**Kick-off: recoverable target drone with launch frame**

Air-defence crews need a cheap, slow aircraft to track and engage in training. We will build a fixed-wing, petrol-engined target drone and the ground frame it leaves from. We build about 200 sets a year and sell through dealers, who hold spares and repair aircraft with hand tools.

Needs:

- Payload: 5 kg, on four M6 screws spaced 60 × 110 mm. It must also fly without payload.
- At least 230 km/h in level flight and 40 minutes in the air.
- Take-off mass at most 65 kg.
- Pull-ups to 4 g, with a factor of 1.5 against yield.
- Launch from a grass field with no runway. Ranges already stock the booster: 70 mm across, 300 mm long, 4 kN for 0.55 s, with its nozzle canted 26° down. A cross pin on its nose fits a 12.7 mm groove.
- The frame weighs at most 30 kg, stays put on soft grass, and sets the aircraft anywhere from 10° to 18° nose up. Full engine thrust alone must not release the aircraft.
- It lands on open ground without a pilot's help, sinking at no more than 6 m/s. The payload sees at most 25 g, and the aircraft flies again without new structural parts.
- If the data link or main power fails, the engine stops and the aircraft comes down by itself.
- Rain and spilled petrol-oil mix must not damage it.
- Taken apart, nothing is longer than 2.5 m, so that it fits a dealer's van. Wing, tailplane and engine come off with hand tools.

Cost aim: €15,000 at the works for aircraft and frame, without booster and payload. Processes and suppliers are open.

# The design

**What the brief asks of the structure**

I design for 58 kg: 47 kg dry, 6 kg of fuel and 5 kg of payload. The main cases are 4 kN of booster thrust, a 4 g pull-up, the recovery load and the landing.

**Getting off and coming down**

1. **Short forks, not a long rail.** Booster, engine and weight add up to about 4.0 kN, 17° above the fuselage axis. That gives 69 m/s². Reaching a 27 m/s stall on a rail would take 27²/(2 × 69) = 5.3 m, and two such rails in 38 mm tube weigh 23 kg. Instead, pins on two belly lugs leave open forks in 22 mm. The impulse gives 4,000 × 0.55 / 58 = 38 m/s before drag; I expect about 34 m/s.

2. **A pin that only the booster breaks.** A 3 mm nylon pin in double shear parts at 2 × 7.07 mm² × 52 MPa, or just over 0.73 kN. Along the forks, the engine's 435 N exceeds the weight's pull by 0.07 kN at 20° nose up and by 0.18 kN at 8°. A separate hold-back pin secures the aircraft during work.

3. **Parachute, not a belly landing.** Sliding in at 27 m/s means 21 kJ and a clear strip. At an assumed drag coefficient of 1.3, a bought 25 m² canopy brings 58 kg down at 5.4 m/s, or 850 J. Plain round canopies reach only about 0.8 on their cloth area, which means 6.8 m/s. Paraglider rescue canopies, their crown pulled down by a centre line, lower 100 kg at 5.5 m/s on about 33 m²: 981 / (18.5 × 33) = 1.6. This one is bought of that kind, but reefed, since it may have to open at 72 m/s. It lies in the tail. A latch frees the tail cover, and a sprung pilot chute throws the cover off and draws the bag from a smooth, widening liner.

4. **An oleo strut under the belly.** At 12 kN over 95 mm and 85% efficiency it takes 970 J, against 850 J from the fall and 54 J of the weight's own work over the stroke; 85 mm would fall 30 J short. That is 12,000/(58 × 9.81) = 21 g, or 23.5 g once the fuel is burnt. A 50 mm stroke would need 20.7 kN, or 36 g. The strut resets itself, whereas crushable foam would be replaced after each flight. Its socket is tenoned into two bulkheads. The nearer takes 8.7 kN on two 36 mm tenons in 12 mm plywood, a bearing pressure of 10 MPa.

**Wing and balance**

5. **2.8 m span, 0.97 m².** This stalls near 27 m/s. A 2 m wing of the same root chord, 0.75 m², would stall at 31 m/s, too near burn-out speed. The span exceeds the van, so the wing splits into a 1.34 m centre section and two panels.

6. **Aluminium tube spars.** At 4 g each side pulls 0.96 kN, net of wing weight, 0.59 m outside its lug. That is 565 N m over 3.3 cm³ at the bolt holes, or about 170 MPa. The panel joiner carries 175 N m, with no relief from the panel's weight, over 1.07 cm³, or about 160 MPa. 6061-T6 typically yields near 275 MPa, but extrusions are guaranteed only 240.

7. **Fuel near the centre of gravity; plates for a missing payload.** The tank's middle lies 37 mm ahead of the centre of gravity, so burning fuel hardly moves it. Five steel plates, 3.2 kg at 473 mm ahead, balance nearly the same moment as 5 kg at 311 mm. One comes off per kilogram of payload.

**Skins that survive petrol and the budget**

8. **Vacuum-formed sheet, not hand-laid glass.** An aircraft has 14 skins, hatches included, so 2,800 a year. Laid laminate would be stiffer but costs hours of labour on each; injection tools for a 1.77 m shell would not pay at 200 sets. Bulkheads, ribs, stringers and spars carry the loads that thin sheet cannot.

9. **PET for every skin.** Polycarbonate would be tougher, but needs a fuel-proof coat, and landings scrape that. PET resists fuel even where paint is scraped. For the same reason fairings and tips are nylon, not ASA. Together this costs about 0.3 kg and moves the centre of gravity 1 mm aft.

**Power and control**

10. **Bought 275 cc, 15 kW opposed twin, direct drive.** It turns a 762 mm wooden propeller at 20 N m; 7,100 rpm gives 14.9 kW. I estimate 160 N of thrust at 72 m/s against 150 N of drag. Four rubber mounts carry the engine plate. The throttle servo sits on the same plate, so it moves with the carburettor.

| Axis | Needed | Available |
|---|---|---|
| Each aileron, 20° at 72 m/s | about 2 N m | 4 N m, 8 peak |
| Elevator, 25° at 72 m/s | about 6.5 N m | 4 N m, 8 peak |
| Throttle, latch | to be measured | 1 N m, 3 peak |

Surface torques are dynamic pressure × area × chord × an assumed coefficient of 0.3. Full elevator at top speed uses the servo's peak and cannot be held. The autopilot must therefore limit held elevator to about 15° there; whether that is enough for 4 g is to be worked out. At 8 N m the 35 mm arm pushes with 230 N; the 7.9 mm pushrod buckles near 730 N. A split bearing holds the elevator wire on both sides of its lever.

11. **A stop circuit with its own battery.** On command, or when the autopilot's heartbeat stops, it cuts the ignition and opens the latch. A lost data link alone would trigger neither, so the autopilot is set to end its heartbeat once the link has been silent for 5 s. Its 19.2 V lies below the flight battery's 21 V when flat, so it stays in reserve.

**Cables and hoses**

The main loom runs along the left wall, and engine fuel leaves the tank on the right. The wing has one plug. The tank fills through the right side and breathes through the belly. The canopy release's lead is sewn along the bridle and pays out with it.

**Making**

- Skins: vacuum-formed; openings routed where needed. The fuselage halves have 3° of draft.
- Bulkheads, floors, most ribs and plywood keels: laser-cut birch plywood. The firewall is routed for its bevelled edge.
- Control surfaces, wooden spars, stringers and nose strips: sawn spruce, with one constant section each.
- Metal spars, rails and lugs: sawn aluminium, drilled in jigs where needed; joiners and the front lug's clevis milled.
- Fairings, tips, tail cover, hatch frames, strut socket and servo trays: sintered PA12.
- Tank: rotation-moulded HDPE. Bay liner: injection-moulded nylon.
- Launch frame: sawn tube and laser-cut plate in S235, welded and painted. The shear-pin holes are reamed in line after welding.
- Bought: engine, propeller, servos, parachute, release, strut, electronics, hinges, ground screws and stakes.

**Assembly and service**

1. Weld, ream and paint the frame parts; bolt them together and anchor the base.
2. Slot and bond bulkheads, keels, floors and longerons; fit anchors, servos and electronics.
3. Bond on the shells. Lower in the tank, strap it and fit the two wing rails.
4. Add skid, lugs, booster socket, strut and runner.
5. Fit fin, engine, parachute, tailplane and wing; connect the links.
6. Latch the tail cover, shut the hatches, attach bridle and riser.
7. Trim for payload, hang the loaded aircraft and set the booster's aiming screw.

The tank comes out upward once wing and rails are off. The elevator servo slides out under the rear hatch once four screws and its pushrod's ball link are undone.

**Check against the brief**

- Payload 5 kg, and flight without it: mounting and balance met by calculation. The payload floor at 23.5 g is to be tested.
- 230 km/h: not met yet. Thrust and drag allow 260, but the control surfaces must be balanced before the aircraft may fly that fast.
- 40 minutes: 6 kg of fuel at an assumed 7.5 kg/h gives 48; to be tested.
- Take-off mass: 58 kg of 65 so far. Booster, balance weights and their ballast must fit into the other 7 kg. Frame: not shown yet. It was budgeted at 22 kg and is about 25 kg by its sizes; ground screws and stakes add just under 5 kg, which leaves nothing below 30. It must be weighed with them, and if it is over, the outriggers need thinner walls than 2 mm.
- 4 g with factor 1.5: not met yet. At the guaranteed 240 MPa the spar reaches 1.4 and the joiner just under 1.5. Both need stock certified to 260 MPa, or larger sections; the whole wing still needs a load test.
- Stocked booster: its pin fits the 12.7 mm groove; its clearance under the belly and in the frame is to be tested.
- Grass launch: to be tested. A 10 mm error in the thrust line may change pitch at burn-out by 11°, hence the aiming screw. The sole clears the front forks by 10 mm, which a path 1° too low uses up; it is therefore 34 mm wide, and fits between the forks, which stand 39 mm apart.
- Elevation: met, 8° to 20°.
- Staying put: two ground screws, estimated at 700 N each in soft ground, face 200 N of lift each; to be tested.
- Held against engine thrust: met by calculation.
- Sink rate 5.4 m/s, 21 to 23.5 g and reuse: to be drop-tested, as is the canopy's opening at 72 m/s. The strut takes 970 J against 850 + 54 J. The rear lug may touch as the stroke ends, and the drop test must show that lug and keel bear it. A propeller that stops upright reaches lower than the sole, so it strikes the ground and may break. It is therefore bolted on in the position that compression stops nearest level; with six bolts that is at most 30° off. A tip may still touch as the nose settles.
- Failure of power: to be tested. So is failure of the link alone: after 5 s, or 5 × 72 = 360 m at top speed, the heartbeat ends and the same circuit acts.
- Rain and fuel: to be tested. PET skins and nylon fairings don't depend on an unbroken coat, which landings scrape. The skins' toughness, and their stiffness in hot sun, are to be tested too, since PET softens from about 70 °C.
- Van length: met, 2.23 m with propeller and riser on. Removal with hand tools: met; wing, tailplane and engine are screwed on.
- €15,000: not costed. Formed skins, laser-cut plywood, sawn sections and bought machinery serve it.

Two points stay open. The centre of gravity is far aft, only 29 to 34 mm ahead of the estimated neutral point, and relies on the large tailplane. The neutral point must be confirmed before the first flight; if it lies further forward, the nose needs ballast. The control surfaces have no balance weights, so flutter must be checked before flight at full speed. Weights ahead of the hinges must balance them; the tail's need ballast in the nose. Still to be worked out are the weights and their arms, their clearance from skins and riser at full throw, the ballast, and the speed at which flutter would begin.

Not yet in the model that follows, and holding up its release: balanced surfaces, and a spar and joiner that reach the factor of 1.5.

design.py (build123d, millimetres) builds the pieces and their assembly, and ends with product, the parts list, where each made piece names the folder of its shop programs. Its other words: bodies: what moves as one, the first standing still; joins: how the copies of a body hold; joints: a tree, each at 0 in the pose drawn; after: joints that move first; holds_by: the pair that keeps a setting, or hand, or load; loose: taken away before the rest moves; stops: copies that meet at the end of a range; loops: pins that close a linkage; followers: pushed along until they touch; cables: drawn only; order: each copy with the way it comes from, and how far; show: about six seconds of the product at work; comes_out: pulls right out; along: threaded on before the wire is fixed; bends: pressed aside as the other moves; digs: goes into the ground; carries: the load of its use; yearly: how many are made in a year; spec: the ratings, loads, sizes and flows of such a product; drives: what moves each axis; tools: tool points with their payload; balances: it walks, flies, swims or balances. Part 1 of 6:

FILE: design.py
"""Low-speed recoverable target drone on its launch frame.

Aircraft sizes are measured from the wing's root trailing edge: x to the right wing, y forward, z up.
"""

import math
from bisect import bisect
from collections import defaultdict, namedtuple
from functools import cache

from build123d import *


Bore = namedtuple("Bore", "at along d depth thread sink point", defaults=(0, 0, False))  # tapped depth; countersink across; ends in the drill's cone
Bar = namedtuple("Bar", "w h wall length start end", defaults=(0, 0))  # along x; wall 0: solid; start, end: mitres
Round = namedtuple("Round", "d wall length")
Surface = namedtuple("Surface", "rows skin camber")  # rows: span, chord, trailing edge, thickness over chord
Opening = namedtuple("Opening", "rear front half corner")
Servo = namedtuple("Servo", "length width below above lug holes hole output")

RIGHT, LEFT, AHEAD, AFT, UP, DOWN = (1, 0, 0), (-1, 0, 0), (0, 1, 0), (0, -1, 0), (0, 0, 1), (0, 0, -1)
SIDES = (1, -1)
COARSE = {3: 0.5, 4: 0.7, 5: 0.8, 6: 1, 8: 1.25, 10: 1.5}
CLEAR = {3: 3.4, 4: 4.5, 5: 5.5, 6: 6.6, 8: 9, 10: 10.5}
SEAM, BOND, SLOT = 0.08, 0.15, 0.2  # half a skin's bond line; bond line of what lies inside; play of a tab in its slot
PLY, THIN_PLY, BULKHEAD, KEEL_PLY = 6, 4, 9, 12
PLATE, SHEET, THIN_SHEET = 4.76, 3.04, 1.9

# ---------------------------------------------------------------- fuselage
PITCH, DATUM_HEIGHT = 20, 815
# y, half width, top, bottom, fullness of the upper and of the lower corners
HULL = ((-1222, 5, -48, -64, 2, 2), (-1212, 16, -30, -86, 2, 2), (-1182, 30, -14, -118, 2.2, 2.1), (-1110, 48, -3, -168, 2.8, 2.4),
        (-980, 68, -2, -220, 3.3, 2.7), (-760, 91, 2, -263, 3.8, 3), (-490, 110, 6, -294, 4.4, 3.3), (-250, 118, 7, -294, 4.8, 3.3),
        (0, 120, 6, -294, 5.4, 3.3), (364, 117, 2, -294, 4.3, 3.3), (560, 109, -6, -264, 3, 2.7), (790, 94, -20, -204, 2.1, 2.1))
NOSE, TAIL_SPLIT, TAIL_TIP, BELLY = 790, -980, -1222, -294
HULL_WALL, HULL_DRAFT, HULL_STATIONS = 2.75, 3, 44
COVER_WALL, COVER_GAP = 2.5, 0.8
NOSE_HATCH, REAR_HATCH = Opening(385, 690, 62, 22), Opening(-465, -125, 70, 28)
HATCH_GAP, HATCH_LAND, HATCH_LAP, HATCH_FRAME, HATCH_SCREW_IN = 0.6, 17, 11, 4, 7.5
GASKET_IN, GASKET_WIDTH, GASKET_GROOVE, GASKET_SQUEEZE, HATCH_RIB = 12.5, 3, 1.5, 0.7, (5, 17)  # the gasket runs inside the screws
PORT_Y, PORT_Z, PORT_D, PORT_FLOOR, PORT_FLANGE, PORT_WINDOW = -545, -122, 90, -89, 102, 75
PANEL_D, PANEL_SCREW_R, PANEL_BOSS, SOCKET_D, SMALL_BUSH, BUSH_LENGTH = 82, 35.5, 9, 12, 6, 10
PANEL_SOCKETS = ((0, -19), (0, 3), (22, 6), (0, 25), (-22, 6))  # forward and down: main switch, ignition switch, data, ground power, charge
MAIN_SWITCH, IGNITION_SWITCH = (33.5, 22.6, 32), (13, 8, 16)  # the bodies of a full-size two-pole and of a miniature toggle
ANTENNA_Y, ANTENNA_Z, ANTENNA_D = -670, -160, 6
VENT_Y, VENT_TURN, VENT_D = 40, 148, 6  # the tank breathes through the belly
FILLER_Y, FILLER_Z = 10, -100  # fuel goes in from outside, on the right
DRAIN_YS, DRAIN_TURN, DRAIN_D = (-470, -38, 74, 376), 162, 6  # at the low end of each bay

# Rear faces of the bulkheads, and heights of what lies between them
FIREWALL_Y, FIREWALL, SHIELD, NUT_WELL, NUT_WELL_DEPTH, LONGERON_TENON = 757, 18, 0.91, 22, 7.5, 9
FRONT_Y, MIDDLE_Y, REAR_Y, BAY_Y, RING_Y, TAIL_RING = 355, -58, -490, -696, -826, 10
STRUT_WALL_Y, STRUT_WALL = 54, 12
UPPER_Z, LOWER_Z, LONGERON = -68, -192, 20
FLOOR_Z, DECK_Z, TANK_FLOOR_HALF, DECK_HALF, NOSE_FLOOR_END = LOWER_Z + PLY, -60, 70, 45, 735
TAB, TANK_TAB = 30, 90
LOOM_X, LOOM_Z, LOOM_WAY, HOSE_WAY = 95, -125, (16, 70), (38, -40, 12)
KEEL_W, KEEL_H, SKID_H, PAD, KEEL_END, TAIL_KEEL_H = 44, 15, 12, 76, -12, 12
# The runner trails from the front lug, and an oleo strut stands on its heel. A landing at 5.4 m/s brings 850 J, and the weight adds 54 J; the strut takes up to 970 J
# (12 kN over 95 mm, at 85 per cent), which is 21 g, and it comes out again by itself. Its load goes into two bulkheads, not into the keel.
OLEO_Y, OLEO_D, OLEO_ROD, OLEO_STROKE, OLEO_LENGTH = 29, 38, 28, 95, 202  # behind the tank
OLEO_SEAT, OLEO_FLANGE, OLEO_SCREW_X, OLEO_GUIDE, OLEO_PISTON, OLEO_FORK = -286, (76, 42, 8), 29, 52, (32, 20), (38, 24, 17, 25)
OLEO_TUBE, OLEO_TOP, OLEO_BASE, OLEO_PLATES, OLEO_WEB, TENON, TENON_ZS = 48, -140, (52, -272), (32, 45, 5), 10, 36, (-165, -240)
RUNNER_TUBE, HEEL_Z, HEEL_BACK, RUNNER_PIN, RUNNER_PIN_AT, RUNNER_TOE = 25.4, -415, 45, 10, (-65, -20), 14
SOLE, SOLE_FLAT, SOLE_SCREW_X = (100, 34, 8, 20), 36, 26  # long, wide, thick at its ends and in the middle; it fits between the front forks
LUG, CLEVIS = Bar(31.75, 38.1, 0, 72), (41, 44, 5)  # the front lug is longer; depth and corner of its slot
LUG_BOLT_X, LUG_BOLT_Y, LUG_PIN, LUG_PIN_LENGTH, LUG_PIN_AT, HOLD_BACK, HOLD_BACK_AT = 11, 26, 10, 60, 8, 6, -10
# The nylon shear pin parts at 0.73 kN; the engine pulls 0.1 kN more than the weight holds back, the booster 4 kN
SHEAR_PIN, SHEAR_PIN_PLAY, SHEAR_PIN_GRIP, SHEAR_PIN_AT, SHEAR_PIN_END = 3, 1.2, 0.07, (-2, -9.5), 8  # it has play in the lug, and is tight in the forks
FRONT_LUG_Y, REAR_LUG_Y, SOCKET_Y, SKID_SCREW_YS = 560, -445, -104, (-300, -190)
T_NUTS = {4: (5.5, 5, 15, 1), 6: (7.5, 9, 19, 1.4), 8: (10, 11, 22, 1.5)}  # barrel across and long, flange across and thick
# The booster is fitted on the range and is left out: 70 across, 300 long, 4 kN for 0.55 s, through a nozzle that is canted 26 degrees down.
# It lies along the belly. The cross pin on its nose pushes in the socket's groove, and its thrust turns its tail up against the aiming screw, with 1.3 kN.
# The screw goes 12 each way, which moves the thrust line 14 each way at the centre of gravity; it is set with the loaded aircraft hung up, and locked.
SOCKET, SOCKET_GROOVE, SOCKET_BOLT_YS = Bar(25.4, 38.1, 0, 78), (12.7, 16), (30, 66)
AIM_Y, AIM_TRAVEL, AIM_NUT, AIM_WAY = -378, 12, 4, 13
ANCHOR, ANCHOR_SLEEVE = Bar(19.05, 44.45, 0, 110), Round(12.7, 2.1, 31.8)
ANCHOR_TOPS, ANCHOR_PIN_DROP, ANCHOR_SLOT, ANCHOR_BOLT_DROPS, BACKING = (4, 27), 11, (23, 32, 5), (45, 70, 95), (38, 74)
CHUTE_W, CHUTE_TOP, CHUTE_BOTTOM, CHUTE_CORNER, CHUTE_END = 104, -62, -200, 42, -1050
PILOT_END, TETHER_RIB, TETHER_EYE, TETHER_COIL = -1130, (4, -102), (-1165, -110, 6), (-85, 12, 2.6, 13)  # the coil's height, radius, pitch and turns
LINER, LINER_TAPER = 1.5, 3  # the bay widens toward its mouth
COVER_HINGE_Y, COVER_HINGE_Z, COVER_PIN, KNUCKLE, KNUCKLE_HALF, EAR, COVER_SWING = -986, -228, 4, 6, 10, 9, 92
COVER_HEEL, COVER_LIP, COVER_LIP_PLAY, COVER_LIP_ZS = 10, 4, 0.6, (-185, -80)
LATCH_X, LATCH_Z, LATCH_ARM, LATCH_THICK, LATCH_SWING, CATCH_X = -22, -43, 22, 6.35, 75, -62

# ---------------------------------------------------------------- wing
INCIDENCE, DIHEDRAL, WING_TE = 3, 3, (0, -8, -3)
CHORD, JOINT, PANEL_ROOT, PANEL_SPAN, TIP_REACH = 375, 670, 674, 705, 22
CENTRE = Surface(((-JOINT, CHORD, 0, 0.15), (JOINT, CHORD, 0, 0.15)), 1.85, 0.02)
PANEL = Surface(((0, CHORD, 0, 0.15), (100, CHORD, 0, 0.15), (PANEL_SPAN, 246, 92, 0.135)), 1.65, 0.02)
AILERON_ROOT, AILERON_TIP, AILERON_Y, AILERON_Z, AILERON_THROW = 149, 626, 67, 3.5, 20
HINGE_BACK, NOSE_FLAT, END_GAP = 4.5, 3, 1.5  # hinge axis behind its spar; nose ahead of the axis; gap at a surface's ends
HINGE_SHANK, HINGE_FIXED, HINGE_MOVING, HINGE_POCKET = 5, 18, 26, 10
AILERON_HINGES = (-195, -30, 195)
SPAR_Y, SPAR_Z, REAR_SPAR = 265, 7, 25.4
MAIN_SPAR, PANEL_SPAR, SPAR_SLEEVE = Bar(25.4, 44.45, 3.175, 1292), Bar(25.4, 25.4, 3.175, 526), Round(9.525, 1.5875, REAR_SPAR)
STRINGER, STRINGER_YS, NOSE_STRIP = Bar(8, 8, 0, MAIN_SPAR.length), (134, 171, 208, 245, 305), (1, 4.5, 11)  # the strip's corners lie so far inside the nose
JOINER_IN, JOINER_OUT, JOINER_PLAY, JOINER_CHAMFER, JOINER_HOLE, JOINER_HOLE_XS = 170, 140, 0.55, 1, 22, (-145, -110, -75, -40)
RIB_XS, PANEL_RIB_X = (120, 292, 470, MAIN_SPAR.length / 2 - PLY / 2), PANEL_SPAR.length - PLY
RIB_WAY_Y, RIB_WAY = 205, (60, 22)
WING_WELL, TAIL_WELL = 16, 11  # capped holes over the fixing screws
ROOT_SPIGOT, ROOT_PLAY, ROOT_LEAD_IN, PANEL_SCREW_X, PANEL_SCREW_YS = 22, 0.3, (4, 1.8), 659, (290, 225, 172)
WING_LUG, WING_LUG_X, WING_LUG_BOLT_X, WING_LUG_BOLT_UP = Bar(19.05, 50.8, 0, 40, -INCIDENCE), 62, 16, 32
RAIL_POST, RAIL_POST_SCREWS, RAIL_TENON = Bar(19.05, 19.05, 0, 68), (34, 56), BULKHEAD + 6
WING_RAIL_Y, WING_SEAT = STRUT_WALL_Y - RAIL_POST.w, -26
WING_RAIL = Bar(19.05, 19.05, 0, FRONT_Y + RAIL_TENON - WING_RAIL_Y)
WING_PLUG = (-20, 195)
BIG_SERVO = Servo(66, 30, 42, 16, 3, (37.5, 9), 4.3, 17)
SMALL_SERVO = Servo(40, 20, 28, 10, 2.5, (24, 5), 3.2, 10)
ARM, ARM_SEAT, ARM_THICK, HORN_BLADE, BALL_WIDTH = 35, 18, 4, 3, 8
LINK_NECK, LINK_THREAD, LINK_GRIP, THIN_NUT = 22, 12, 10.5, 2
SERVO_Y, SERVO_Z, SERVO_BAY, SERVO_BAY_X, SERVO_LEDGE = 197, 3, (104, 96), 362, (11, 5)
HORN_SCREW_X, HORN_BACK, HORN_BASE = 8, 18, 2.5
SMALL_SHOULDER, SMALL_SHAFT, SMALL_SHAFT_LENGTH, SHAFT_FLAT = 11.5, 6, 6, 2.5

# ---------------------------------------------------------------- tail
TAIL_TE, TAIL_CHORD, TAIL_HALF, TAIL_TIP_REACH = (0, -1110, 4), 275, 606, 20
TAILPLANE = Surface(((-TAIL_HALF, TAIL_CHORD, 0, 0.1), (TAIL_HALF, TAIL_CHORD, 0, 0.1)), 1.3, 0)
ELEVATOR_ROOT, ELEVATOR_Y, ELEVATOR_THROW, ELEVATOR_HINGES = 104, 83, 25, (70, 260, 450)
TAIL_SPAR, TAIL_SPAR_Y, HINGE_SPAR = Round(15.875, 1.5875, 1208), 195, 14
TAIL_BOLT_X, TAIL_BOLT_YS, TAIL_ROOT_RIB, TAIL_RIB_XS = 36, (245, 155), 18, (220, 410)
TAIL_RAIL, TAIL_SEAT, TAIL_SLEEVE = Bar(12.7, 12.7, 0, RING_Y + BULKHEAD - TAIL_SPLIT), -18, Round(12.7, 3.175, 24)
BEARING_REAR, BEARING_PLAY, LEVER_WAY, BEARING_PEG = 62, 0.25, (7, 28), (38, 93, 4, 3)
WIRE, WIRE_BEND, WIRE_LEG_X, WIRE_LEG = 6.35, 9.5, 132, 36
LEVER_X, ELEVATOR_SERVO_Y, PUSHROD_D, PUSHROD_WAY = 22, -600, 7.938, 17
SERVO_WINDOW, SERVO_PLATE, SERVO_PLATE_SCREWS = (-13, -59, 82, 72, 8), (-76, 50, -101, -32), ((-65, -45), (39, -45), (-65, -84), (39, -84))
NUT_PLATE, NUT_PLATE_OUT = (11, 30, 6.35), 1.5  # behind the elevator servo's lugs, where no spanner has room
FIN_TE, FIN_SKIN_SPAN, FIN_TIP_REACH = (0, -947, 56), 326, 20
FIN = Surface(((0, 342, 0, 0.095), (364, 196, -97, 0.11)), 1.4, 0)
FAIRING = ((-48, 299, 114, 0.168), (-40, 287, 110, 0.147), (-28, 284, 98, 0.125), (-14, 314, 44, 0.105), (0, 342, 0, 0.095))
FIN_SPAR, FIN_SPAR_FOOT, FIN_SPAR_RAKE, FIN_STEP = Round(15.875, 1.5875, 476), (0, -714, -50), 23, (23, 50, 42)
PITOT_Z, PITOT_D, PITOT_HOSE_Y = 398, 7, -668
SPIGOT = 10

# ---------------------------------------------------------------- engine, fuel, electrics
THRUST_Z = -112
MOUNT_D, MOUNT_H, MOUNT_X, MOUNT_DZ, MOUNT_STUD, ENGINE_PLATE, ENGINE_BOLT = 30, 20, 36, 58, 23, 6.35, 30
PLATE_Y = FIREWALL_Y + FIREWALL + SHIELD + MOUNT_H
ENGINE_Y = PLATE_Y + ENGINE_PLATE
FLANGE_AT, FLANGE, CYLINDER_ATS = 142, 12, (74, 54)  # from the engine's back: flange face, right and left cylinder
# At full throttle: 5600 rpm and 435 N standing, 250 N at 30 m/s, and 7100 rpm with 160 N at the top speed of 72 m/s
PROPELLER_D, PROPELLER_PITCH, PROPELLER_ANGLE, HUB, HUB_D = 762, 610, 16, 32, 82
BLADE = ((30, 44, 26), (70, 54, 20), (130, 60, 12), (200, 58, 8), (290, 50, 5), (381, 40, 3))  # radius, chord, thickness
PROPELLER_PCD, PILOT, PROPELLER_PLATE = 60, 25, 6
CARB_X, CARB_Y, CARB_Z, THROTTLE_SWING = 8, 846, -6, 75
THROTTLE_SERVO_X, BRACKET_FOOT, BRACKET_HALF, BRACKET_REACH, BRACKET_SCREW_X, BRACKET_SCREW_DZ = -44, 32, 28, 68, -66, 20
COUPLING_D, COUPLING, INSULATOR, CAP_OUTLET = 12, 14, 10.5, (20, 53)  # the lead leaves its plug cap sideways
FIREWALL_WAYS = ((-62, -85, 12), (62, -85, 12))  # x, z, across: leads on the left, fuel on the right
TANK, TANK_CORNER, TANK_WALL, TANK_Y, TANK_NECK, TANK_NECK_H, TANK_MOUTH, TANK_NECK_Y = (168, 258, 220), 28, 3, 201, 46, 12, 32, 70  # 8 litres
TANK_STRAP_YS, STRAP, STRAP_X, FEED_PIPE = (135, 215), (25, 1.5), 56, 224
TANK_PAD, TANK_PADS = (90, 120), (8, 32)  # foam behind and ahead of the tank, which lets it be 1 per cent off its length, and swell
BATTERY, BATTERY_PAD, BATTERY_Y, BATTERY_STRAP_YS = (76, 140, 74), 2, 650, (615, 685)
# The neutral point lies near y = 130. The trim plates stand in for the payload: all five without it, none with the full 5 kg.
# Either way the centre of gravity lies at y = 164, z = -96 at launch, and at y = 159 with the tank empty.
TRIM_PLATE, TRIM_PLATES, TRIM_Y, TRIM_BOLT_X, TRIM_BOLT_Y = (76, 170, 6.35), 5, 637, 22, 564
IGNITION, RADIO, STOP_BATTERY, IMPACT_SWITCH, UNIT_LUG = (70, 44, 26), (100, 58, 28), (74, 38, 24), (34, 26, 22), 3
IGNITION_Z, RADIO_Y, STOP_BATTERY_Z, IMPACT_Z, PAYLOAD_Y, PAYLOAD_HOLES = -134, -114, -125, -60, 475, (60, 110)
TRAY, TRAY_Y, TRAY_MOUNT, TRAY_MOUNTS = (100, 296), -297, 15, (80, 276)
AUTOPILOT, AUTOPILOT_Y, AUTOPILOT_HOLES, AUTOPILOT_SOCKETS = (88, 92, 56), -362, (50, 106), (-28, 0, 28)
BOARD, BOARD_Y, BOARD_HOLES, BOARD_THICK, SPACER = (96, 120), -232, (86, 110), 1.6, 10
BOARD_SOCKETS = {"battery": (-31, 43), "switch": (-12, 11), "ground power": (-16, 43), "ignition": (-32, -1), "throttle": (-32, -10),
                 "wing": (-30, -20), "elevator": (-32, -31), "ignition switch": (-32, -41), "autopilot": (-10, -52), "impact": (33, 43),
                 "stop battery": (34, 32), "latch": (32, -28), "release": (32, -40), "charge": (4, 43)}
RISER_W, WEBBING, EYE_W = 50, 2.5, 30
RELEASE, RELEASE_Y, RELEASE_Z, RELEASE_PIN, RELEASE_PINS = (42, 28, 21), -92, 17, 10, 48
FOLD_Y, GROMMET_AT, GROMMET_D = 255, (-40, -30), 8

# ---------------------------------------------------------------- launch frame
RAIL_X, RAIL_Z, RAIL_REAR, RAMP_PIVOT_Y, LOWERING, SIDE_PLAY = 130, -485, -800, -780, 12, 0.5
RAIL = Bar(38.1, 38.1, 2, 1190)
BETWEEN_RAILS = 2 * RAIL_X - RAIL.w
RUNG, RUNG_YS = Bar(25.4, 25.4, 1.5, BETWEEN_RAILS), (325, 95, -180)
TIE, TIE_Y, TIE_Z = Round(15.875, 1.5, BETWEEN_RAILS - 2 * PLATE), -292, -540  # it hangs under the rails
BOOSTER_REST, REST_NUT = Bar(31.75, 31.75, 0, 38.1), 5
TIE_BOLT_YS, TIE_BOLT_Z, RAIL_VENT_YS = (-365, -417), -493, (252, 305)
BRIDGE, BRIDGE_VENT, BRACE_FROM, BRACE_W = Bar(31.75, 38.1, 2, 240, 45, -45), (-64, 10), -5, 15.875
ARM_FOOT, ARM_TOP, ARM_FOOT_X, ARM_TOP_X, ARM_W = (372, -460), (556, -342), 92, 38, 19.05
ARM_BEAM, ARM_HEAD = Bar(25.4, 25.4, 1.5, BETWEEN_RAILS - 2 * PLATE), Bar(25.4, 25.4, 1.5, 104)
LAUNCH_ANGLE, FORK_PLAY = 17, 0.3  # the fork slots rise over the fuselage's axis like the sum of both thrusts and the weight
LEDGE = (-36, 22)  # the front pin lies on an open ledge that reaches so far behind and ahead of it, so the rear forks alone place the aircraft
HEAD_Y, HEAD_Z, SLOT_PLATE_X = 310, -525, 115  # slots under the rails let the ramp down to 8 degrees
FOOT_X, FOOT_Y, FOOT_Z, CROSSBAR_UP = 470, 730, 56, 212
BLOCK, TRESTLE_TUBE, LEG_W = Bar(25.4, 25.4, 0, 40), 25.4, 31.75
BASE_H, BASE_REAR, SIDE_X, KINK_Y, KINK_GAP, SPLAY = 25.4, -562, 200, -305, 10, 19
REAR_STUB = Bar(38.1, BASE_H, 2, 128)
SIDE_RAIL = Bar(31.75, BASE_H, 2, KINK_Y - KINK_GAP - BASE_REAR - REAR_STUB.w / 2)
BASE_CROSS, BASE_CROSS_Y = Bar(38.1, BASE_H, 2, 2 * SIDE_X - SIDE_RAIL.w), -440
OUTRIGGER, TONGUE, TONGUE_BOLT = Bar(50.8, BASE_H, 2, 1120), 12.7, 50
FOOT_PLATE, STAKE_HOLES, STAKE_D = ((412, 812), (412, 700), (535, 620), (615, 650), (615, 812)), ((592, 680), (505, 790)), 14
# As the shear pin parts, the frame is pulled forward with 580 N, and each rear corner is lifted with 200 N. Two ground screws, each good for 700 N in soft ground,
# hold those corners down, and four stakes pin the feet
STAKE, GROUND_SCREW = Round(12, 0, 400), Round(20, 0, 600)


# ================================================================ curves, places and features
def sin(degrees):
    return math.sin(math.radians(degrees))


def cos(degrees):
    return math.cos(math.radians(degrees))


def tan(degrees):
    return math.tan(math.radians(degrees))


def slope(rise, run):
    return math.degrees(math.atan2(rise, run))


def steps(first, last, count):
    return [first + (last - first) * k / count for k in range(count + 1)]


def corners(x, y):
    return [(i * x, j * y) for j in SIDES for i in SIDES]


def solve(rising, low, high):
    """Where a rising function is nought."""
    for _ in range(32):
        middle = (low + high) / 2
        low, high = (middle, high) if rising(middle) < 0 else (low, middle)
    return middle


def seat(origin, z, x=None):
    return Plane(origin, x_dir=x, z_dir=z).location


def spot(place, x=0, y=0, z=0):
    return tuple((place * Pos(x, y, z)).position)


def way(place, direction, length=1):
    return tuple(((place * Pos(direction)).position - place.position).normalized() * length)


def mouth(hole, proud=0):
    """Where the head of a screw bears on that hole."""
    return seat(Vector(hole.at) - Vector(hole.along) * proud, -Vector(hole.along))


def far_side(place, grip):
    """Where the nut of that screw bears."""
    return place * Pos(0, 0, -grip) * Rot(180, 0, 0)


def hole_at(place, d, depth, thread=0, sink=0):
    return Bore(spot(place), way(place, DOWN), d, depth, thread, sink)


def drill(holes):
    """Takes plain, tapped and countersunk holes out of the part that is being built."""
    for hole in holes:
        plane = Plane(Vector(hole.at) - Vector(hole.along), z_dir=hole.along)
        tools = [Solid.make_cylinder((hole.d - COARSE[hole.d] if hole.thread else hole.d) / 2, hole.depth + 1, plane)]
        if hole.thread:
            tools.append(Solid.make_cylinder(hole.d / 2, hole.thread + 1, plane))
        if hole.sink:
            tools.append(Solid.make_cone(hole.sink / 2 + 1, 0, hole.sink / 2 + 1, plane))
        if hole.point:
            tools.append(Solid.make_cone(hole.d / 2, 0.05, (hole.d / 2 - 0.05) / tan(59), plane.offset(hole.depth + 1)))
        for tool in tools:
            add(tool, mode=Mode.SUBTRACT)


def block(x0, x1, y0, y1, z0, z1, mode=Mode.ADD):
    add(Solid.make_box(x1 - x0, y1 - y0, z1 - z0, Plane((x0, y0, z0))), mode=mode)


def peg(start, along, d, length, mode=Mode.ADD):
    add(Solid.make_cylinder(d / 2, length, Plane(start, z_dir=along)), mode=mode)


def outline(points, radius=0, plane=Plane.XY):
    """A polygon with rounded corners."""
    if sum(a[0] * b[1] - a[1] * b[0] for a, b in zip(points, [*points[1:], points[0]])) < 0:
        points = points[::-1]
    face = Face(Wire.make_polygon([(*p, 0) for p in points]))
    return plane * (face.fillet_2d(radius, face.vertices()) if radius else face)


def window(u0, u1, v0, v1, radius=0, plane=Plane.XY):
    return outline([(u0, v0), (u1, v0), (u1, v1), (u0, v1)], radius, plane)


def rout(outlines, reach=60):
    """Takes outlines that are drawn in plan out of the part that is being built."""
    for face in outlines:
        add(Solid.extrude(face.translate((0, 0, -reach)), (0, 0, 2 * reach)), mode=Mode.SUBTRACT)


def curve(points):
    return Edge.make_spline(points, parameters=list(range(len(points))))


def across(y):
    """The plane of a bulkhead, seen from behind; it is extruded by minus its thickness."""
    return Plane.XZ.offset(-y)


def tube_corner(bar, steel):
    return bar.wall * (2 if steel else 1)


def bar_section(bar, steel=False):
    with BuildSketch(Plane.YZ) as section:
        if bar.wall:
            RectangleRounded(bar.w, bar.h, tube_corner(bar, steel))
            add(window(bar.wall - bar.w / 2, bar.w / 2 - bar.wall, bar.wall - bar.h / 2, bar.h / 2 - bar.wall, bar.wall * steel), mode=Mode.SUBTRACT)
        else:
            Rectangle(bar.w, bar.h)
    return section.sketch


def round_section(tube):
    with BuildSketch(Plane.YZ) as section:
        Circle(tube.d / 2)
        if tube.wall:
            Circle(tube.d / 2 - tube.wall, mode=Mode.SUBTRACT)
    return section.sketch


def mitred(bar, steel=False):
    """A length of bar or tube with its two saw cuts."""
    extrude(Pos(-2 * bar.w, 0, 0) * bar_section(bar, steel), bar.length + 4 * bar.w)
    split(bisect_by=Plane((0, 0, 0), z_dir=(1, -tan(bar.start), 0)))
    split(bisect_by=Plane((bar.length, 0, 0), z_dir=(-1, tan(bar.end), 0)))


@cache
def station(rows, at):
    """The sizes at that place, on curves that pass through the rows and never overshoot them."""
    rates = [[(v - u) / (b[0] - a[0]) for u, v in zip(a, b)] for a, b in zip(rows, rows[1:])]
    slopes = [rates[0], *([2 * p * q / (p + q) if p * q > 0 else 0 for p, q in zip(a, b)] for a, b in zip(rates, rates[1:])), rates[-1]]
    k = min(max(bisect([r[0] for r in rows], at) - 1, 0), len(rows) - 2)
    h = rows[k + 1][0] - rows[k][0]
    t = (at - rows[k][0]) / h
    return [(1 + 2 * t) * (1 - t) ** 2 * a + t * (1 - t) ** 2 * h * p + t * t * (3 - 2 * t) * b + t * t * (t - 1) * h * q
            for a, b, p, q in zip(rows[k], rows[k + 1], slopes[k], slopes[k + 1])]


def hull_skin(y, turn):
    """x and z of the right side, turn degrees round from the top seam."""
    _, half, top, bottom, upper, lower = station(HULL, y)
    full = upper if turn < 90 else lower
    reach = (abs(sin(turn)) ** full + abs(cos(turn)) ** full) ** (-1 / full)
    x = half * reach * sin(turn)
    return x, (top + bottom) / 2 + ((top - bottom) / 2 - x * tan(HULL_DRAFT)) * reach * cos(turn)


def hull_normal(y, turn):
    turn = min(max(turn, 0.1), 179.9)
    (x0, z0), (x1, z1), (x2, z2), (x3, z3) = hull_skin(y, turn - 0.05), hull_skin(y, turn + 0.05), hull_skin(y - 0.5, turn), hull_skin(y + 0.5, turn)
    normal = (z0 - z1, (z1 - z0) * (x3 - x2) - (x1 - x0) * (z3 - z2), x1 - x0)
    return [v / math.hypot(*normal) for v in normal]


def hull_point(y, turn, inset=0):
    (x, z), (nx, _, nz) = hull_skin(y, turn), hull_normal(y, turn)
    return x - inset * nx / (nx * nx + nz * nz), z - inset * nz / (nx * nx + nz * nz)


def hull_side(y, inset=0, edge=0):
    """The right half of a section, from seam to seam."""
    points = [hull_point(y, turn, inset) for turn in steps(0, 180, 30)]
    return [(x if 0 < k < len(points) - 1 else edge, y, z) for k, (x, z) in enumerate(points)]


def hull_section(y, inset=0):
    right = hull_side(y, inset)
    return Wire([curve(right), curve([(-x, y, z) for x, y, z in right[::-1]])])


def hull(first, last, inset=0):
    """The fuselage between two stations, as a solid that lies inset under its skin."""
    return Solid.make_loft([hull_section(y, inset) for y in steps(first, last, max(round((last - first) / 40), 4))])


def hull_width(y, z, inset=0):
    return hull_point(y, solve(lambda turn: z - hull_point(y, turn, inset)[1], 0, 180), inset)[0]


def on_hull(y, turn, side=1):
    """A place on the skin whose z points outward."""
    (x, z), (nx, ny, nz) = hull_skin(y, turn), hull_normal(y, turn)
    return seat((side * x, y, z), (side * nx, ny, nz), Vector(AHEAD).cross(Vector(side * nx, ny, nz)))


def on_top(x, y):
    return on_hull(y, solve(lambda turn: hull_skin(y, turn)[0] - abs(x), 0, 90), math.copysign(1, x))


def on_side(side, y, z):
    return on_hull(y, solve(lambda turn: z - hull_skin(y, turn)[1], 0, 180), side)


def on_belly(y):
    """A place on the bottom seam; y runs along it and z points into the fuselage."""
    return Pos(0, y, station(HULL, y)[3]) * Rot(slope(station(HULL, y + PAD / 2)[3] - station(HULL, y - PAD / 2)[3], PAD), 0, 0)


def row_at(surface, span):
    k = min(max(bisect([r[0] for r in surface.rows], span) - 1, 0), len(surface.rows) - 2)
    a, b = surface.rows[k:k + 2]
    t = (span - a[0]) / (b[0] - a[0])
    chord = a[1] + t * (b[1] - a[1])
    return span, chord, a[2] + t * (b[2] - a[2]), (a[1] * a[3] + t * (b[1] * b[3] - a[1] * a[3])) / chord


def foil_point(surface, row, side, turn, inset=0):
    """y and z of a NACA four-digit section, turn degrees (0 to 90) back from its nose, with the skin laid round it."""
    _, chord, back, thick = row
    length, depth = chord - 2 * surface.skin, chord * thick - 2 * surface.skin

    def core(turn):
        u = 1 - cos(turn)
        half = 5 * depth * (0.2969 * u ** 0.5 - 0.126 * u - 0.3516 * u ** 2 + 0.2843 * u ** 3 - 0.1036 * u ** 4)
        camber = (0.8 * u - u * u) / 0.16 if u < 0.4 else (0.2 + 0.8 * u - u * u) / 0.36
        return back + surface.skin + length * (1 - u), surface.camber * length * camber + side * math.copysign(1, turn) * half

    (y, z), (y0, z0), (y1, z1) = core(turn), core(turn - 0.01), core(turn + 0.01)
    out = (surface.skin - inset) / math.hypot(y1 - y0, z1 - z0) * side
    return y + (z1 - z0) * out, z - (y1 - y0) * out


def foil_side(surface, row, side, inset=0, rear=1, lift=0):
    last = math.degrees(math.acos(1 - rear))
    return [(row[0], y, z + side * lift) for y, z in (foil_point(surface, row, side, turn, inset) for turn in steps(0, last, 20))]


def foil_height(surface, side, y, inset=0, span=0):
    row = row_at(surface, span)
    return foil_point(surface, row, side, solve(lambda turn: y - foil_point(surface, row, side, turn, inset)[0], 0, 90), inset)[1]


def on_foil(surface, side, x, y):
    """A place on the upper or lower skin whose z points outward."""
    rise = foil_height(surface, side, y + 0.5) - foil_height(surface, side, y - 0.5)
    return seat((x, y, foil_height(surface, side, y) + side * SEAM), (0, -side * rise, side), RIGHT)


def foil_section(surface, row, inset=0, rear=1):
    """The closed section; rear is the share of the chord at which it is cut off."""
    upper, lower = foil_side(surface, row, 1, inset, rear), foil_side(surface, row, -1, inset, rear)
    end = Edge.make_line(lower[-1], upper[-1]) if inset else Edge.make_three_point_arc(lower[-1], (row[0], row[2], 0), upper[-1])
    return Wire([curve(upper[::-1] + lower[1:]), end])


def foil_face(surface, span, rear=0.88):
    """What fits inside the skins at that station."""
    return Face(foil_section(surface, row_at(surface, span), surface.skin + BOND - SEAM, rear))


def skin_faces(surface, row, side):
    """The outside and the inside of the upper or lower skin, from the seam at its nose."""
    return [[(*points[0][:2], side * SEAM), *points[1:]] for points in (foil_side(surface, row, side, inset, 1, SEAM) for inset in (0, surface.skin))]


def skin_section(surface, row, side):
    outer, inner = skin_faces(surface, row, side)
    edge = (row[0], row[2], side * SEAM)
    round_off = (row[0], row[2] + surface.skin * (1 - cos(45)), side * (SEAM + surface.skin * sin(45)))
    return Face(Wire([curve(outer), Edge.make_three_point_arc(outer[-1], round_off, edge), Edge.make_line(edge, inner[-1]),
                      curve(inner[:4:-1]), curve(inner[5::-1]), Edge.make_line(inner[0], outer[0])]))


def tip_sections(surface, reach, nose, tail):
    """Sections that round off a surface beyond its last row; nose and tail: how far its edges draw in."""
    span, chord, back, thick = surface.rows[-1]
    rows = [(span + reach * sin(a) / sin(78), chord - (nose + tail) * (1 - cos(a)), back + tail * (1 - cos(a)), thick * cos(a)) for a in steps(0, 78, 6)]
    return [Face(foil_section(surface, row)) for row in rows]


def lined(surface, first, last, rear=0.85, inset=0):
    """The room inside the skins between two stations."""
    spans = [first, *(r[0] for r in surface.rows if first < r[0] < last), last]
    return Solid.make_loft([foil_section(surface, row_at(surface, s), surface.skin + BOND - SEAM + inset, rear) for s in spans], ruled=True)


# ================================================================ frames of the subassemblies
AIR = Pos(0, 0, DATUM_HEIGHT) * Rot(PITCH, 0, 0)
WING = Pos(WING_TE) * Rot(INCIDENCE, 0, 0)
PANELS = {side: Pos(side * PANEL_ROOT, 0, 0) * Rot(0, -side * DIHEDRAL, 0) for side in SIDES}
TAIL = Pos(TAIL_TE)
UPRIGHT = seat(FIN_TE, LEFT, UP)
ENGINE = seat((0, ENGINE_Y, THRUST_Z), AHEAD, RIGHT)
SPINNING = ENGINE * Pos(0, 0, FLANGE_AT) * Rot(0, 0, PROPELLER_ANGLE)
TURNED, FLIPPED = {1: Rot(0, 0, 0), -1: Rot(0, 0, 180)}, {1: Rot(0, 0, 0), -1: Rot(0, 180, 0)}


def wing_level(side, y):
    """Height of the wing's upper or lower skin over the datum."""
    along = (y - WING_TE[1]) / cos(INCIDENCE)
    return spot(WING, 0, along, foil_height(CENTRE, side, along))[2]


# ================================================================ fuselage
SHELL_STEP = (NOSE - TAIL_SPLIT) / HULL_STATIONS
SHELL_YS = steps(TAIL_SPLIT - SHELL_STEP, NOSE + SHELL_STEP, HULL_STATIONS + 2)
ANCHOR_YS = (FIREWALL_Y - ANCHOR.w / 2, MIDDLE_Y + BULKHEAD + ANCHOR.w / 2)
FIN_SPAR_Y = FIN_SPAR_FOOT[1] + FIN_SPAR_FOOT[2] * tan(FIN_SPAR_RAKE)
TOP_OPENINGS = [NOSE_HATCH, REAR_HATCH, Opening(TAIL_SPLIT - 20, TAIL_TE[1] + TAIL_CHORD - 1, 50, 8),
                Opening(FIN_SPAR_Y - 13, FIN_SPAR_Y + 14, 10, 4), Opening(PITOT_HOSE_Y - 7, PITOT_HOSE_Y + 7, 7, 4),
                *[Opening(y - ANCHOR.w / 2 - 1.5, y + ANCHOR.w / 2 + 1.5, ANCHOR.h / 2 + 1.5, 4) for y in ANCHOR_YS]]
SADDLE_YS = (WING_TE[1] - 3, 60, 130, 200, 260, 290, 315, 338)

FRONT_LUG_SEAT = on_belly(FRONT_LUG_Y)
FRONT_LUG, KEEL_PAD = FRONT_LUG_SEAT * Pos(0, 0, -BOND - SKID_H), FRONT_LUG_SEAT * Pos(0, 0, HULL_WALL + BOND)
REAR_LUG = Pos(0, REAR_LUG_Y, BELLY - BOND - SKID_H)
SOCKET_SEAT_AT = Pos(0, SOCKET_Y, BELLY - BOND - SKID_H)
LUG_BOLTS = corners(LUG_BOLT_X, LUG_BOLT_Y)
KEEL_BOLTS = [*[(x, REAR_LUG_Y + y) for x, y in LUG_BOLTS], *[(side * LUG_BOLT_X, SOCKET_Y + y) for y in SOCKET_BOLT_YS for side in SIDES]]
SKID_SCREWS = [(side * LUG_BOLT_X, y) for y in SKID_SCREW_YS for side in SIDES]
KEEL_SPAN, TANK_KEEL_SPAN, KEEL_FLOOR = (REAR_Y, KEEL_END), (STRUT_WALL_Y, FRONT_Y + BULKHEAD), BELLY + HULL_WALL + BOND
TANK_FLOOR_Z, RAIL_FOOT = KEEL_FLOOR + KEEL_H, WING_SEAT - WING_RAIL.h
FILLER, GROMMET = on_side(1, FILLER_Y, FILLER_Z), on_top(*GROMMET_AT)


def opening_outline(opening, grow=0):
    return window(-opening.half - grow, opening.half + grow, opening.rear - grow, opening.front + grow, max(opening.corner + grow, 3))


def saddle_outline():
    """The opening under the wing: its rim stays just below the lower skin."""
    right = [(round(hull_width(y, wing_level(-1, max(y, 0)) - 2)), y) for y in SADDLE_YS] + [(35, FRONT_Y - 1)]
    return outline(right + [(-x, y) for x, y in right[::-1]], 8)


def oleo_flange(grow=0):
    wide, long, _ = OLEO_FLANGE
    return window(-wide / 2 - grow, wide / 2 + grow, OLEO_Y - long / 2 - grow, OLEO_Y + long / 2 + grow, 8 + grow)


def belly_openings():
    """For the strut's flange and the aiming screw."""
    return [oleo_flange(1), window(-AIM_WAY / 2, AIM_WAY / 2, AIM_Y - AIM_WAY / 2, AIM_Y + AIM_WAY / 2, 4)]


def shell_holes(side):
    belly = [Bore((x, y, BELLY), UP, CLEAR[6], 6) for x, y in KEEL_BOLTS] + [Bore((x, y, BELLY), UP, CLEAR[4], 6) for x, y in SKID_SCREWS]
    belly += [hole_at(FRONT_LUG_SEAT * Pos(x, y, 0) * Rot(180, 0, 0), CLEAR[6], 6) for x, y in LUG_BOLTS]
    belly += [hole_at(on_hull(VENT_Y, VENT_TURN), VENT_D + 0.2, 5), *[hole_at(on_hull(y, DRAIN_TURN, side), DRAIN_D, 5) for y in DRAIN_YS]]
    fittings = [hole_at(on_side(side, ANTENNA_Y, ANTENNA_Z), ANTENNA_D + 0.2, 5), hole_at(FILLER, SOCKET_D + 0.2, 5), hole_at(GROMMET, GROMMET_D, 5)]
    return [hole for hole in belly + fittings if hole.at[0] * side > 0]


def shell(side):
    with BuildPart() as half:
        sections = []
        for y in SHELL_YS:
            outer, inner = ([(side * x, y, z) for x, y, z in hull_side(y, inset, SEAM)] for inset in (0, HULL_WALL))
            sections.append(Wire([curve(outer), Edge.make_line(outer[-1], inner[-1]), curve(inner[::-1]), Edge.make_line(inner[0], outer[0])]))
        add(Solid.make_loft(sections))
        block(-200, 200, TAIL_SPLIT, NOSE, BELLY - 20, 20, Mode.INTERSECT)
        rout([saddle_outline(), *map(opening_outline, TOP_OPENINGS)])
        rout([Pos(0, 0, BELLY) * face for face in belly_openings()], 20)
        if side < 0:
            peg((-60, PORT_Y, PORT_Z), LEFT, PORT_D, 70, Mode.SUBTRACT)
        drill(shell_holes(side))
    return half.part


def make_right_shell():
    return shell(1)


def make_left_shell():
    return shell(-1)


def hatch_screws(hatch):
    ends = (hatch.rear + hatch.corner + 4, hatch.front - hatch.corner - 4)
    return [on_top(side * (hatch.half - HATCH_SCREW_IN), y) for y in steps(*ends, 2) for side in SIDES]


def hatch_holes(hatch):
    return [hole_at(place, CLEAR[4], 5) for place in hatch_screws(hatch)]


@cache
def under_hatch(hatch, inset):
    return hull(hatch.rear - 20, hatch.front + 20, inset)


def hatch_ring(hatch, outer, inner):
    return Solid.extrude(Pos(0, 0, -80) * (opening_outline(hatch, outer) - opening_outline(hatch, inner)).face(), (0, 0, 100))


def hatch_cover(hatch):
    with BuildPart() as cover:
        extrude(opening_outline(hatch, -HATCH_GAP), 60, both=True)
        add(under_hatch(hatch, 0), mode=Mode.INTERSECT)
        add(under_hatch(hatch, HULL_WALL), mode=Mode.SUBTRACT)
        drill(hatch_holes(hatch))
    return cover.part


def hatch_frame(hatch):
    """Bonded under the opening, across the seam; it carries the gasket and six inserts, and its rib stiffens the opening."""
    with BuildPart() as frame:
        add(hatch_ring(hatch, HATCH_LAP, -HATCH_LAND))
        add(under_hatch(hatch, HULL_WALL + SEAM), mode=Mode.INTERSECT)
        add(under_hatch(hatch, HULL_WALL + HATCH_FRAME) & hatch_ring(hatch, HATCH_LAP + 1, HATCH_RIB[0] - HATCH_LAND), mode=Mode.SUBTRACT)
        add(Pos(0, 0, -HATCH_RIB[1]) * under_hatch(hatch, HULL_WALL), mode=Mode.SUBTRACT)
        add(hatch_ring(hatch, -GASKET_IN, -GASKET_IN - GASKET_WIDTH) - under_hatch(hatch, HULL_WALL + GASKET_GROOVE), mode=Mode.SUBTRACT)
        for place in hatch_screws(hatch):
            peg(spot(place, z=-HULL_WALL - 2), way(place, DOWN), 10, 9)
        drill([hole_at(place * Pos(0, 0, -HULL_WALL), 5, 9) for place in hatch_screws(hatch)])
    return frame.part


def hatch_gasket(hatch):
    with BuildPart() as gasket:
        add(hatch_ring(hatch, -GASKET_IN - 0.3, -GASKET_IN - GASKET_WIDTH + 0.3))
        add(under_hatch(hatch, HULL_WALL - GASKET_SQUEEZE), mode=Mode.INTERSECT)
        add(under_hatch(hatch, HULL_WALL + GASKET_GROOVE), mode=Mode.SUBTRACT)
    return gasket.part


def make_nose_hatch():
    return hatch_cover(NOSE_HATCH)


def make_rear_hatch():
    return hatch_cover(REAR_HATCH)


def make_nose_hatch_frame():
    return hatch_frame(NOSE_HATCH)


def make_rear_hatch_frame():
    return hatch_frame(REAR_HATCH)


def longeron_edge(y, z):
    return min(hull_width(y, level, HULL_WALL + BOND + SEAM / 2) for level in (z, z + PLY))


def bulkhead_face(y, thickness):
    """The smaller of the sections at its two faces."""
    return Face(hull_section(y + thickness * (y > 0), HULL_WALL + BOND)).translate((0, -thickness * (y > 0), 0))


def bulkhead(y, thickness, longerons=True, keel=False):
    extrude(bulkhead_face(y, thickness), thickness, dir=AHEAD)
    for z in (UPPER_Z, LOWER_Z) * longerons:
        root = min(longeron_edge(at, z) for at in (y, y + thickness)) - LONGERON - SLOT
        for x in (root, -root - 60):
            block(x, x + 60, y, y + thickness, z - SLOT / 2, z + PLY + SLOT / 2, Mode.SUBTRACT)
    if keel:
        block(-(KEEL_W + SLOT) / 2, (KEEL_W + SLOT) / 2, y, y + thickness, BELLY, KEEL_FLOOR + KEEL_H + SLOT / 2, Mode.SUBTRACT)


def keel_level(y):
    """Where the lower edge of a plywood keel lies on the inside of the belly."""
    return hull_point(y, solve(lambda turn: KEEL_PLY / 2 - hull_point(y, turn, HULL_WALL + SEAM)[0], 90, 180), HULL_WALL + SEAM)[1]


def tail_keel_notch(y):
    return 0, keel_level(y), KEEL_PLY + SLOT, 2 * (TAIL_KEEL_H + SLOT), 0


def pierce(y, thickness, windows=(), holes=()):
    """Cuts through a bulkhead: windows by middle, size and corner, holes by middle and size."""
    for x, z, wide, high, corner in windows:
        extrude(window(x - wide / 2, x + wide / 2, z - high / 2, z + high / 2, corner, across(y)), -thickness, mode=Mode.SUBTRACT)
    for x, z, d in holes:
        peg((x, y, z), AHEAD, d, thickness, Mode.SUBTRACT)


def unit_lugs(size):
    """Where a boxed unit's two screws are, along its length."""
    return [side * (size[0] / 2 + 7) for side in SIDES]


MOUNTS = [(x, THRUST_Z + z) for x, z in corners(MOUNT_X, MOUNT_DZ)]
FIREWALL_HOLES = [*[(x, z, CLEAR[8]) for x, z in MOUNTS], *FIREWALL_WAYS, *[(0, ANCHOR_TOPS[0] - drop, CLEAR[8]) for drop in ANCHOR_BOLT_DROPS],
                  *[(x, IGNITION_Z, CLEAR[4]) for x in unit_lugs(IGNITION)]]
NUT_WELLS = [Bore((x, FIREWALL_Y, z), AHEAD, NUT_WELL, NUT_WELL_DEPTH) for x, z in MOUNTS]
LOOM_WINDOW, TANK_FLOOR_SLOT = (-LOOM_X, LOOM_Z, *LOOM_WAY, 7), (0, TANK_FLOOR_Z + PLY / 2, TANK_TAB + SLOT, PLY + 2 * SLOT, 0)
WING_RAIL_WINDOWS = [(side * WING_LUG_X, WING_SEAT - WING_RAIL.h / 2, WING_RAIL.w + SLOT, WING_RAIL.h + SLOT, 0) for side in SIDES]
MORTISES = [(0, z, TENON + SLOT, TENON + SLOT, 0) for z in TENON_ZS]
POST_SCREWS = [(side * WING_LUG_X, RAIL_FOOT - drop) for drop in RAIL_POST_SCREWS for side in SIDES]
CHUTE_WINDOW = (0, (CHUTE_TOP + CHUTE_BOTTOM) / 2, CHUTE_W, CHUTE_TOP - CHUTE_BOTTOM, CHUTE_CORNER)
TAIL_RAIL_WINDOWS = [(side * TAIL_BOLT_X, TAIL_SEAT - TAIL_RAIL.h / 2, TAIL_RAIL.w + SLOT, TAIL_RAIL.h + SLOT, 0) for side in SIDES]
PUSHROD_X, PUSHROD_Z = LEVER_X - BALL_WIDTH / 2, TAIL_TE[2] - ARM
ELEVATOR_SERVO = seat((PUSHROD_X - BALL_WIDTH / 2 - ARM_THICK - ARM_SEAT, ELEVATOR_SERVO_Y + BIG_SERVO.output, PUSHROD_Z - ARM), RIGHT, AFT)
WEB_X, WEB_Z, WEB_H = ELEVATOR_SERVO.position.X - PLY, ELEVATOR_SERVO.position.Z, 54
WEB_SLOT = (WEB_X + PLY / 2, WEB_Z - 12, PLY + 2 * SLOT, TAB + SLOT, 0)
LATCH_SERVO = seat((LATCH_X, TAIL_SPLIT, LATCH_Z), AFT, LEFT)
LATCH_WIRE, LATCH_WIRE_AHEAD, SERVO_WIRE = (-20, -42, 10), (-84, -34, 10), (-44, -66, 16)


def servo_holes(servo):
    return corners(*servo.holes)


def bay_window(y, grow=0):
    """Middle, size and corner of the parachute bay's inside at that station."""
    x, z, wide, high, corner = CHUTE_WINDOW
    grow -= SLOT + LINER_TAPER * (y - TAIL_SPLIT) / (BAY_Y - TAIL_SPLIT)
    return x, z, wide + 2 * grow, high + 2 * grow, corner + grow


def bay_section(y, grow=0):
    _, z, wide, high, corner = bay_window(y, grow)
    return window(-wide / 2, wide / 2, z - high / 2, z + high / 2, corner, across(y))

def longeron_pockets():
    """In the firewall's rear face, and open at its edge."""
    roots = {z: longeron_edge(FIREWALL_Y + LONGERON_TENON, z) - LONGERON - 3 for z in (UPPER_Z, LOWER_Z)}
    return [window(side * root, side * (root + 42), z - SLOT / 2, z + PLY + SLOT / 2, 2.5, across(FIREWALL_Y)) for z, root in roots.items() for side in SIDES]


def make_firewall():
    """Its edge is bevelled to the nose's taper."""
    with BuildPart() as wall:
        loft([Face(hull_section(y, HULL_WALL + BOND)) for y in (FIREWALL_Y, FIREWALL_Y + FIREWALL)])
        pierce(FIREWALL_Y, FIREWALL, holes=FIREWALL_HOLES)
        drill(NUT_WELLS)
        for pocket in longeron_pockets():
            extrude(pocket, -LONGERON_TENON - SLOT, mode=Mode.SUBTRACT)
    return wall.part


def make_fire_shield():
    with BuildPart() as shield:
        extrude(Face(hull_section(FIREWALL_Y + FIREWALL, HULL_WALL + 1)), SHIELD, dir=AHEAD)
        pierce(FIREWALL_Y + FIREWALL, SHIELD, holes=FIREWALL_HOLES)
    return shield.part


def make_front_bulkhead():
    with BuildPart() as wall:
        bulkhead(FRONT_Y, BULKHEAD, keel=True)
        pierce(FRONT_Y, BULKHEAD, [LOOM_WINDOW, TANK_FLOOR_SLOT, *WING_RAIL_WINDOWS], [HOSE_WAY, *[(x, IMPACT_Z, T_NUTS[4][0]) for x in unit_lugs(IMPACT_SWITCH)]])
    return wall.part


def make_strut_bulkhead():
    """The frame over the runner's heel; it is also the rear wall of the tank's bay, and the wing rails lie on it."""
    with BuildPart() as wall:
        bulkhead(STRUT_WALL_Y, STRUT_WALL, keel=True)
        block(-200, 200, STRUT_WALL_Y, STRUT_WALL_Y + STRUT_WALL, RAIL_FOOT, 20, Mode.SUBTRACT)
        pierce(STRUT_WALL_Y, STRUT_WALL, [LOOM_WINDOW, TANK_FLOOR_SLOT, *MORTISES], [(x, z, T_NUTS[6][0]) for x, z in POST_SCREWS])
    return wall.part


def make_middle_bulkhead():
    with BuildPart() as wall:
        bulkhead(MIDDLE_Y, BULKHEAD, keel=True)
        pierce(MIDDLE_Y, BULKHEAD, [LOOM_WINDOW, *MORTISES, *[(side * 52, -85, 40, 40, 14) for side in SIDES]],
               [*[(0, ANCHOR_TOPS[1] - drop, CLEAR[8]) for drop in ANCHOR_BOLT_DROPS], *[(x, STOP_BATTERY_Z, T_NUTS[4][0]) for x in unit_lugs(STOP_BATTERY)]])
    return wall.part


def make_rear_bulkhead():
    with BuildPart() as wall:
        bulkhead(REAR_Y, BULKHEAD, keel=True)
        pierce(REAR_Y, BULKHEAD, [SERVO_WINDOW, (0, -138, 140, 66, 24), (0, -228, 100, 48, 20)], [LATCH_WIRE_AHEAD, *[(x, z, T_NUTS[4][0]) for x, z in SERVO_PLATE_SCREWS]])
    return wall.part


def make_servo_plate():
    """Holds the servo web like the front of a drawer: four screws off, and the elevator servo slides forward under the rear hatch."""
    with BuildPart() as plate:
        extrude(window(*SERVO_PLATE, 8, across(REAR_Y + BULKHEAD)), -BULKHEAD)
        pierce(REAR_Y + BULKHEAD, BULKHEAD, [WEB_SLOT], [SERVO_WIRE, *[(x, z, CLEAR[4]) for x, z in SERVO_PLATE_SCREWS]])
    return plate.part


def make_bay_bulkhead():
    with BuildPart() as wall:
        bulkhead(BAY_Y, PLY)
        pierce(BAY_Y, PLY, [WEB_SLOT, (22, DECK_Z + THIN_PLY / 2, TAB + SLOT, THIN_PLY + 2 * SLOT, 0), (0, -222, 60, 36, 16), tail_keel_notch(BAY_Y)],
               [(PUSHROD_X, PUSHROD_Z, PUSHROD_WAY), LATCH_WIRE, (0, CHUTE_WINDOW[1], 16)])  # air follows the bag in through the last
    return wall.part


def make_ring_bulkhead():
    with BuildPart() as wall:
        bulkhead(RING_Y, BULKHEAD, longerons=False)
        deck = (0, DECK_Z + THIN_PLY - 20, 2 * DECK_HALF + SLOT, 40 + SLOT, 0)
        pierce(RING_Y, BULKHEAD, [bay_window(RING_Y, LINER + BOND), deck, *TAIL_RAIL_WINDOWS, tail_keel_notch(RING_Y)], [(PUSHROD_X, PUSHROD_Z - 1, PUSHROD_WAY - 2), LATCH_WIRE])
    return wall.part


def make_bay_liner():
    """A smooth tube from the bay's bulkhead to the tail ring, so that the bag has no shoulder to catch on."""
    with BuildPart() as liner:
        for grow, mode in ((LINER, Mode.ADD), (0, Mode.SUBTRACT)):
            loft([bay_section(y, grow) for y in (BAY_Y, TAIL_SPLIT + TAIL_RING)], mode=mode)
    return liner.part


def make_tail_ring():
    """Closes the shells, seats the tail rails and the latch servo, and carries the cover's pin and the two lips that centre the cover."""
    with BuildPart() as ring:
        add(hull(TAIL_SPLIT, TAIL_SPLIT + TAIL_RING, HULL_WALL + BOND))
        block(-60, 60, TAIL_SPLIT, TAIL_SPLIT + TAIL_RING, TAIL_SEAT + 5, 20, Mode.SUBTRACT)
        servo = (LATCH_X, LATCH_Z, SMALL_SERVO.length + 0.6, SMALL_SERVO.width + 0.6, 0)
        pierce(TAIL_SPLIT, TAIL_RING, [CHUTE_WINDOW, servo, *[(x, z, w + SLOT, h + SLOT, 0) for x, z, w, h, _ in TAIL_RAIL_WINDOWS]],
               [(PUSHROD_X, PUSHROD_Z + 1, PUSHROD_WAY), *[(LATCH_X + x, LATCH_Z + z, 2.3) for x, z in servo_holes(SMALL_SERVO)]])
        lips = hull(TAIL_SPLIT - COVER_LIP, TAIL_SPLIT + 1, COVER_WALL + COVER_LIP_PLAY) - hull(TAIL_SPLIT - 10, TAIL_SPLIT + 10, 2 * COVER_WALL + COVER_LIP_PLAY)
        add(lips & Solid.extrude(window(-80, 80, *COVER_LIP_ZS, plane=across(TAIL_SPLIT + 10)), (0, -20, 0)))
        lug = [(TAIL_SPLIT + 1, CHUTE_BOTTOM - 2), (TAIL_SPLIT + 1, CHUTE_BOTTOM - 14), (TAIL_SPLIT - 0.6, CHUTE_BOTTOM - 14), (TAIL_SPLIT - 0.6, COVER_HINGE_Z),
               (COVER_HINGE_Y - KNUCKLE, COVER_HINGE_Z), (COVER_HINGE_Y - KNUCKLE, CHUTE_BOTTOM - 10), (COVER_HINGE_Y, CHUTE_BOTTOM - 2)]
        extrude(outline(lug, plane=Plane.YZ), KNUCKLE_HALF, both=True)
        peg((-KNUCKLE_HALF, COVER_HINGE_Y, COVER_HINGE_Z), RIGHT, 2 * KNUCKLE, 2 * KNUCKLE_HALF)
        drill([Bore((-KNUCKLE_HALF, COVER_HINGE_Y, COVER_HINGE_Z), RIGHT, COVER_PIN + SLOT, 2 * KNUCKLE_HALF)])
    return ring.part


LATCH = LATCH_SERVO * Pos(SMALL_SERVO.output, 0, 0)
CATCH = seat((CATCH_X, TAIL_SPLIT - SMALL_SHOULDER + 2, LATCH_Z), LEFT)


@cache
def cover_body(inset):
    front, tip = TAIL_SPLIT - COVER_GAP + 2 * bool(inset), TAIL_TIP + 5 * inset
    return Solid.make_loft([hull_section(tip + (front - tip) * k ** 1.6, inset) for k in steps(0, 1, 14)])


def make_tail_cover():
    """Shuts the parachute bay. The pilot chute's spring stands on the rib in its tip, and swings it over its pin as soon as the latch arm leaves the catch screw.
    Its hooks are open on the far side, so that swing throws it off the pin. It then trails on a metre of tether from the eye in the rib,
    four times its own depth behind the pilot chute's crown. Rib."""
    rib = Solid.extrude(window(TAIL_TIP, PILOT_END, BELLY, TETHER_RIB[1], plane=Plane.YZ.offset(-TETHER_RIB[0] / 2)), (TETHER_RIB[0], 0, 0))
    with BuildPart() as cover:
        add(cover_body(0))
        add(cover_body(COVER_WALL) - rib, mode=Mode.SUBTRACT)
        drill([Bore((-TETHER_RIB[0] / 2, *TETHER_EYE[:2]), RIGHT, TETHER_EYE[2], TETHER_RIB[0])])
        under_tailplane = [(46, TAIL_SPLIT + 10), (46, -1000), (30, -1058), (14, -1085)]
        rout([outline(under_tailplane + [(-x, y) for x, y in under_tailplane[::-1]], 8)], 40)
        peg(spot(CATCH), RIGHT, 10, 7)
        drill([hole_at(CATCH, 5, 10)])
        hinge = Plane.YZ.shift_origin((0, COVER_HINGE_Y, COVER_HINGE_Z))
        ridge = [(u, station(HULL, COVER_HINGE_Y + u)[3] - COVER_HINGE_Z + up) for u, up in ((-30, -4), (-70, 2), (-70, 5), (-30, 6))]
        extrude(outline([(4.5, 14), (4.5, 6), (7.5, 2), (7.5, -COVER_HEEL), (0, -COVER_HEEL), (0, -5), (-9, -5), *ridge], plane=hinge), KNUCKLE_HALF + SIDE_PLAY + EAR, both=True)
        block(-KNUCKLE_HALF - SIDE_PLAY, KNUCKLE_HALF + SIDE_PLAY, COVER_HINGE_Y - 32, TAIL_SPLIT + 5, COVER_HINGE_Z - 30, CHUTE_BOTTOM, Mode.SUBTRACT)
        hook = COVER_PIN / 2 + 0.25
        extrude(window(-hook, hook, -2 * COVER_HEEL, hook, hook - 0.05, hinge), 20, both=True, mode=Mode.SUBTRACT)
        block(-6, 6, TAIL_TIP - 1, TAIL_SPLIT - 100, -68, 20, Mode.SUBTRACT)  # under the riser; the strop comes out by this slit
    return cover.part
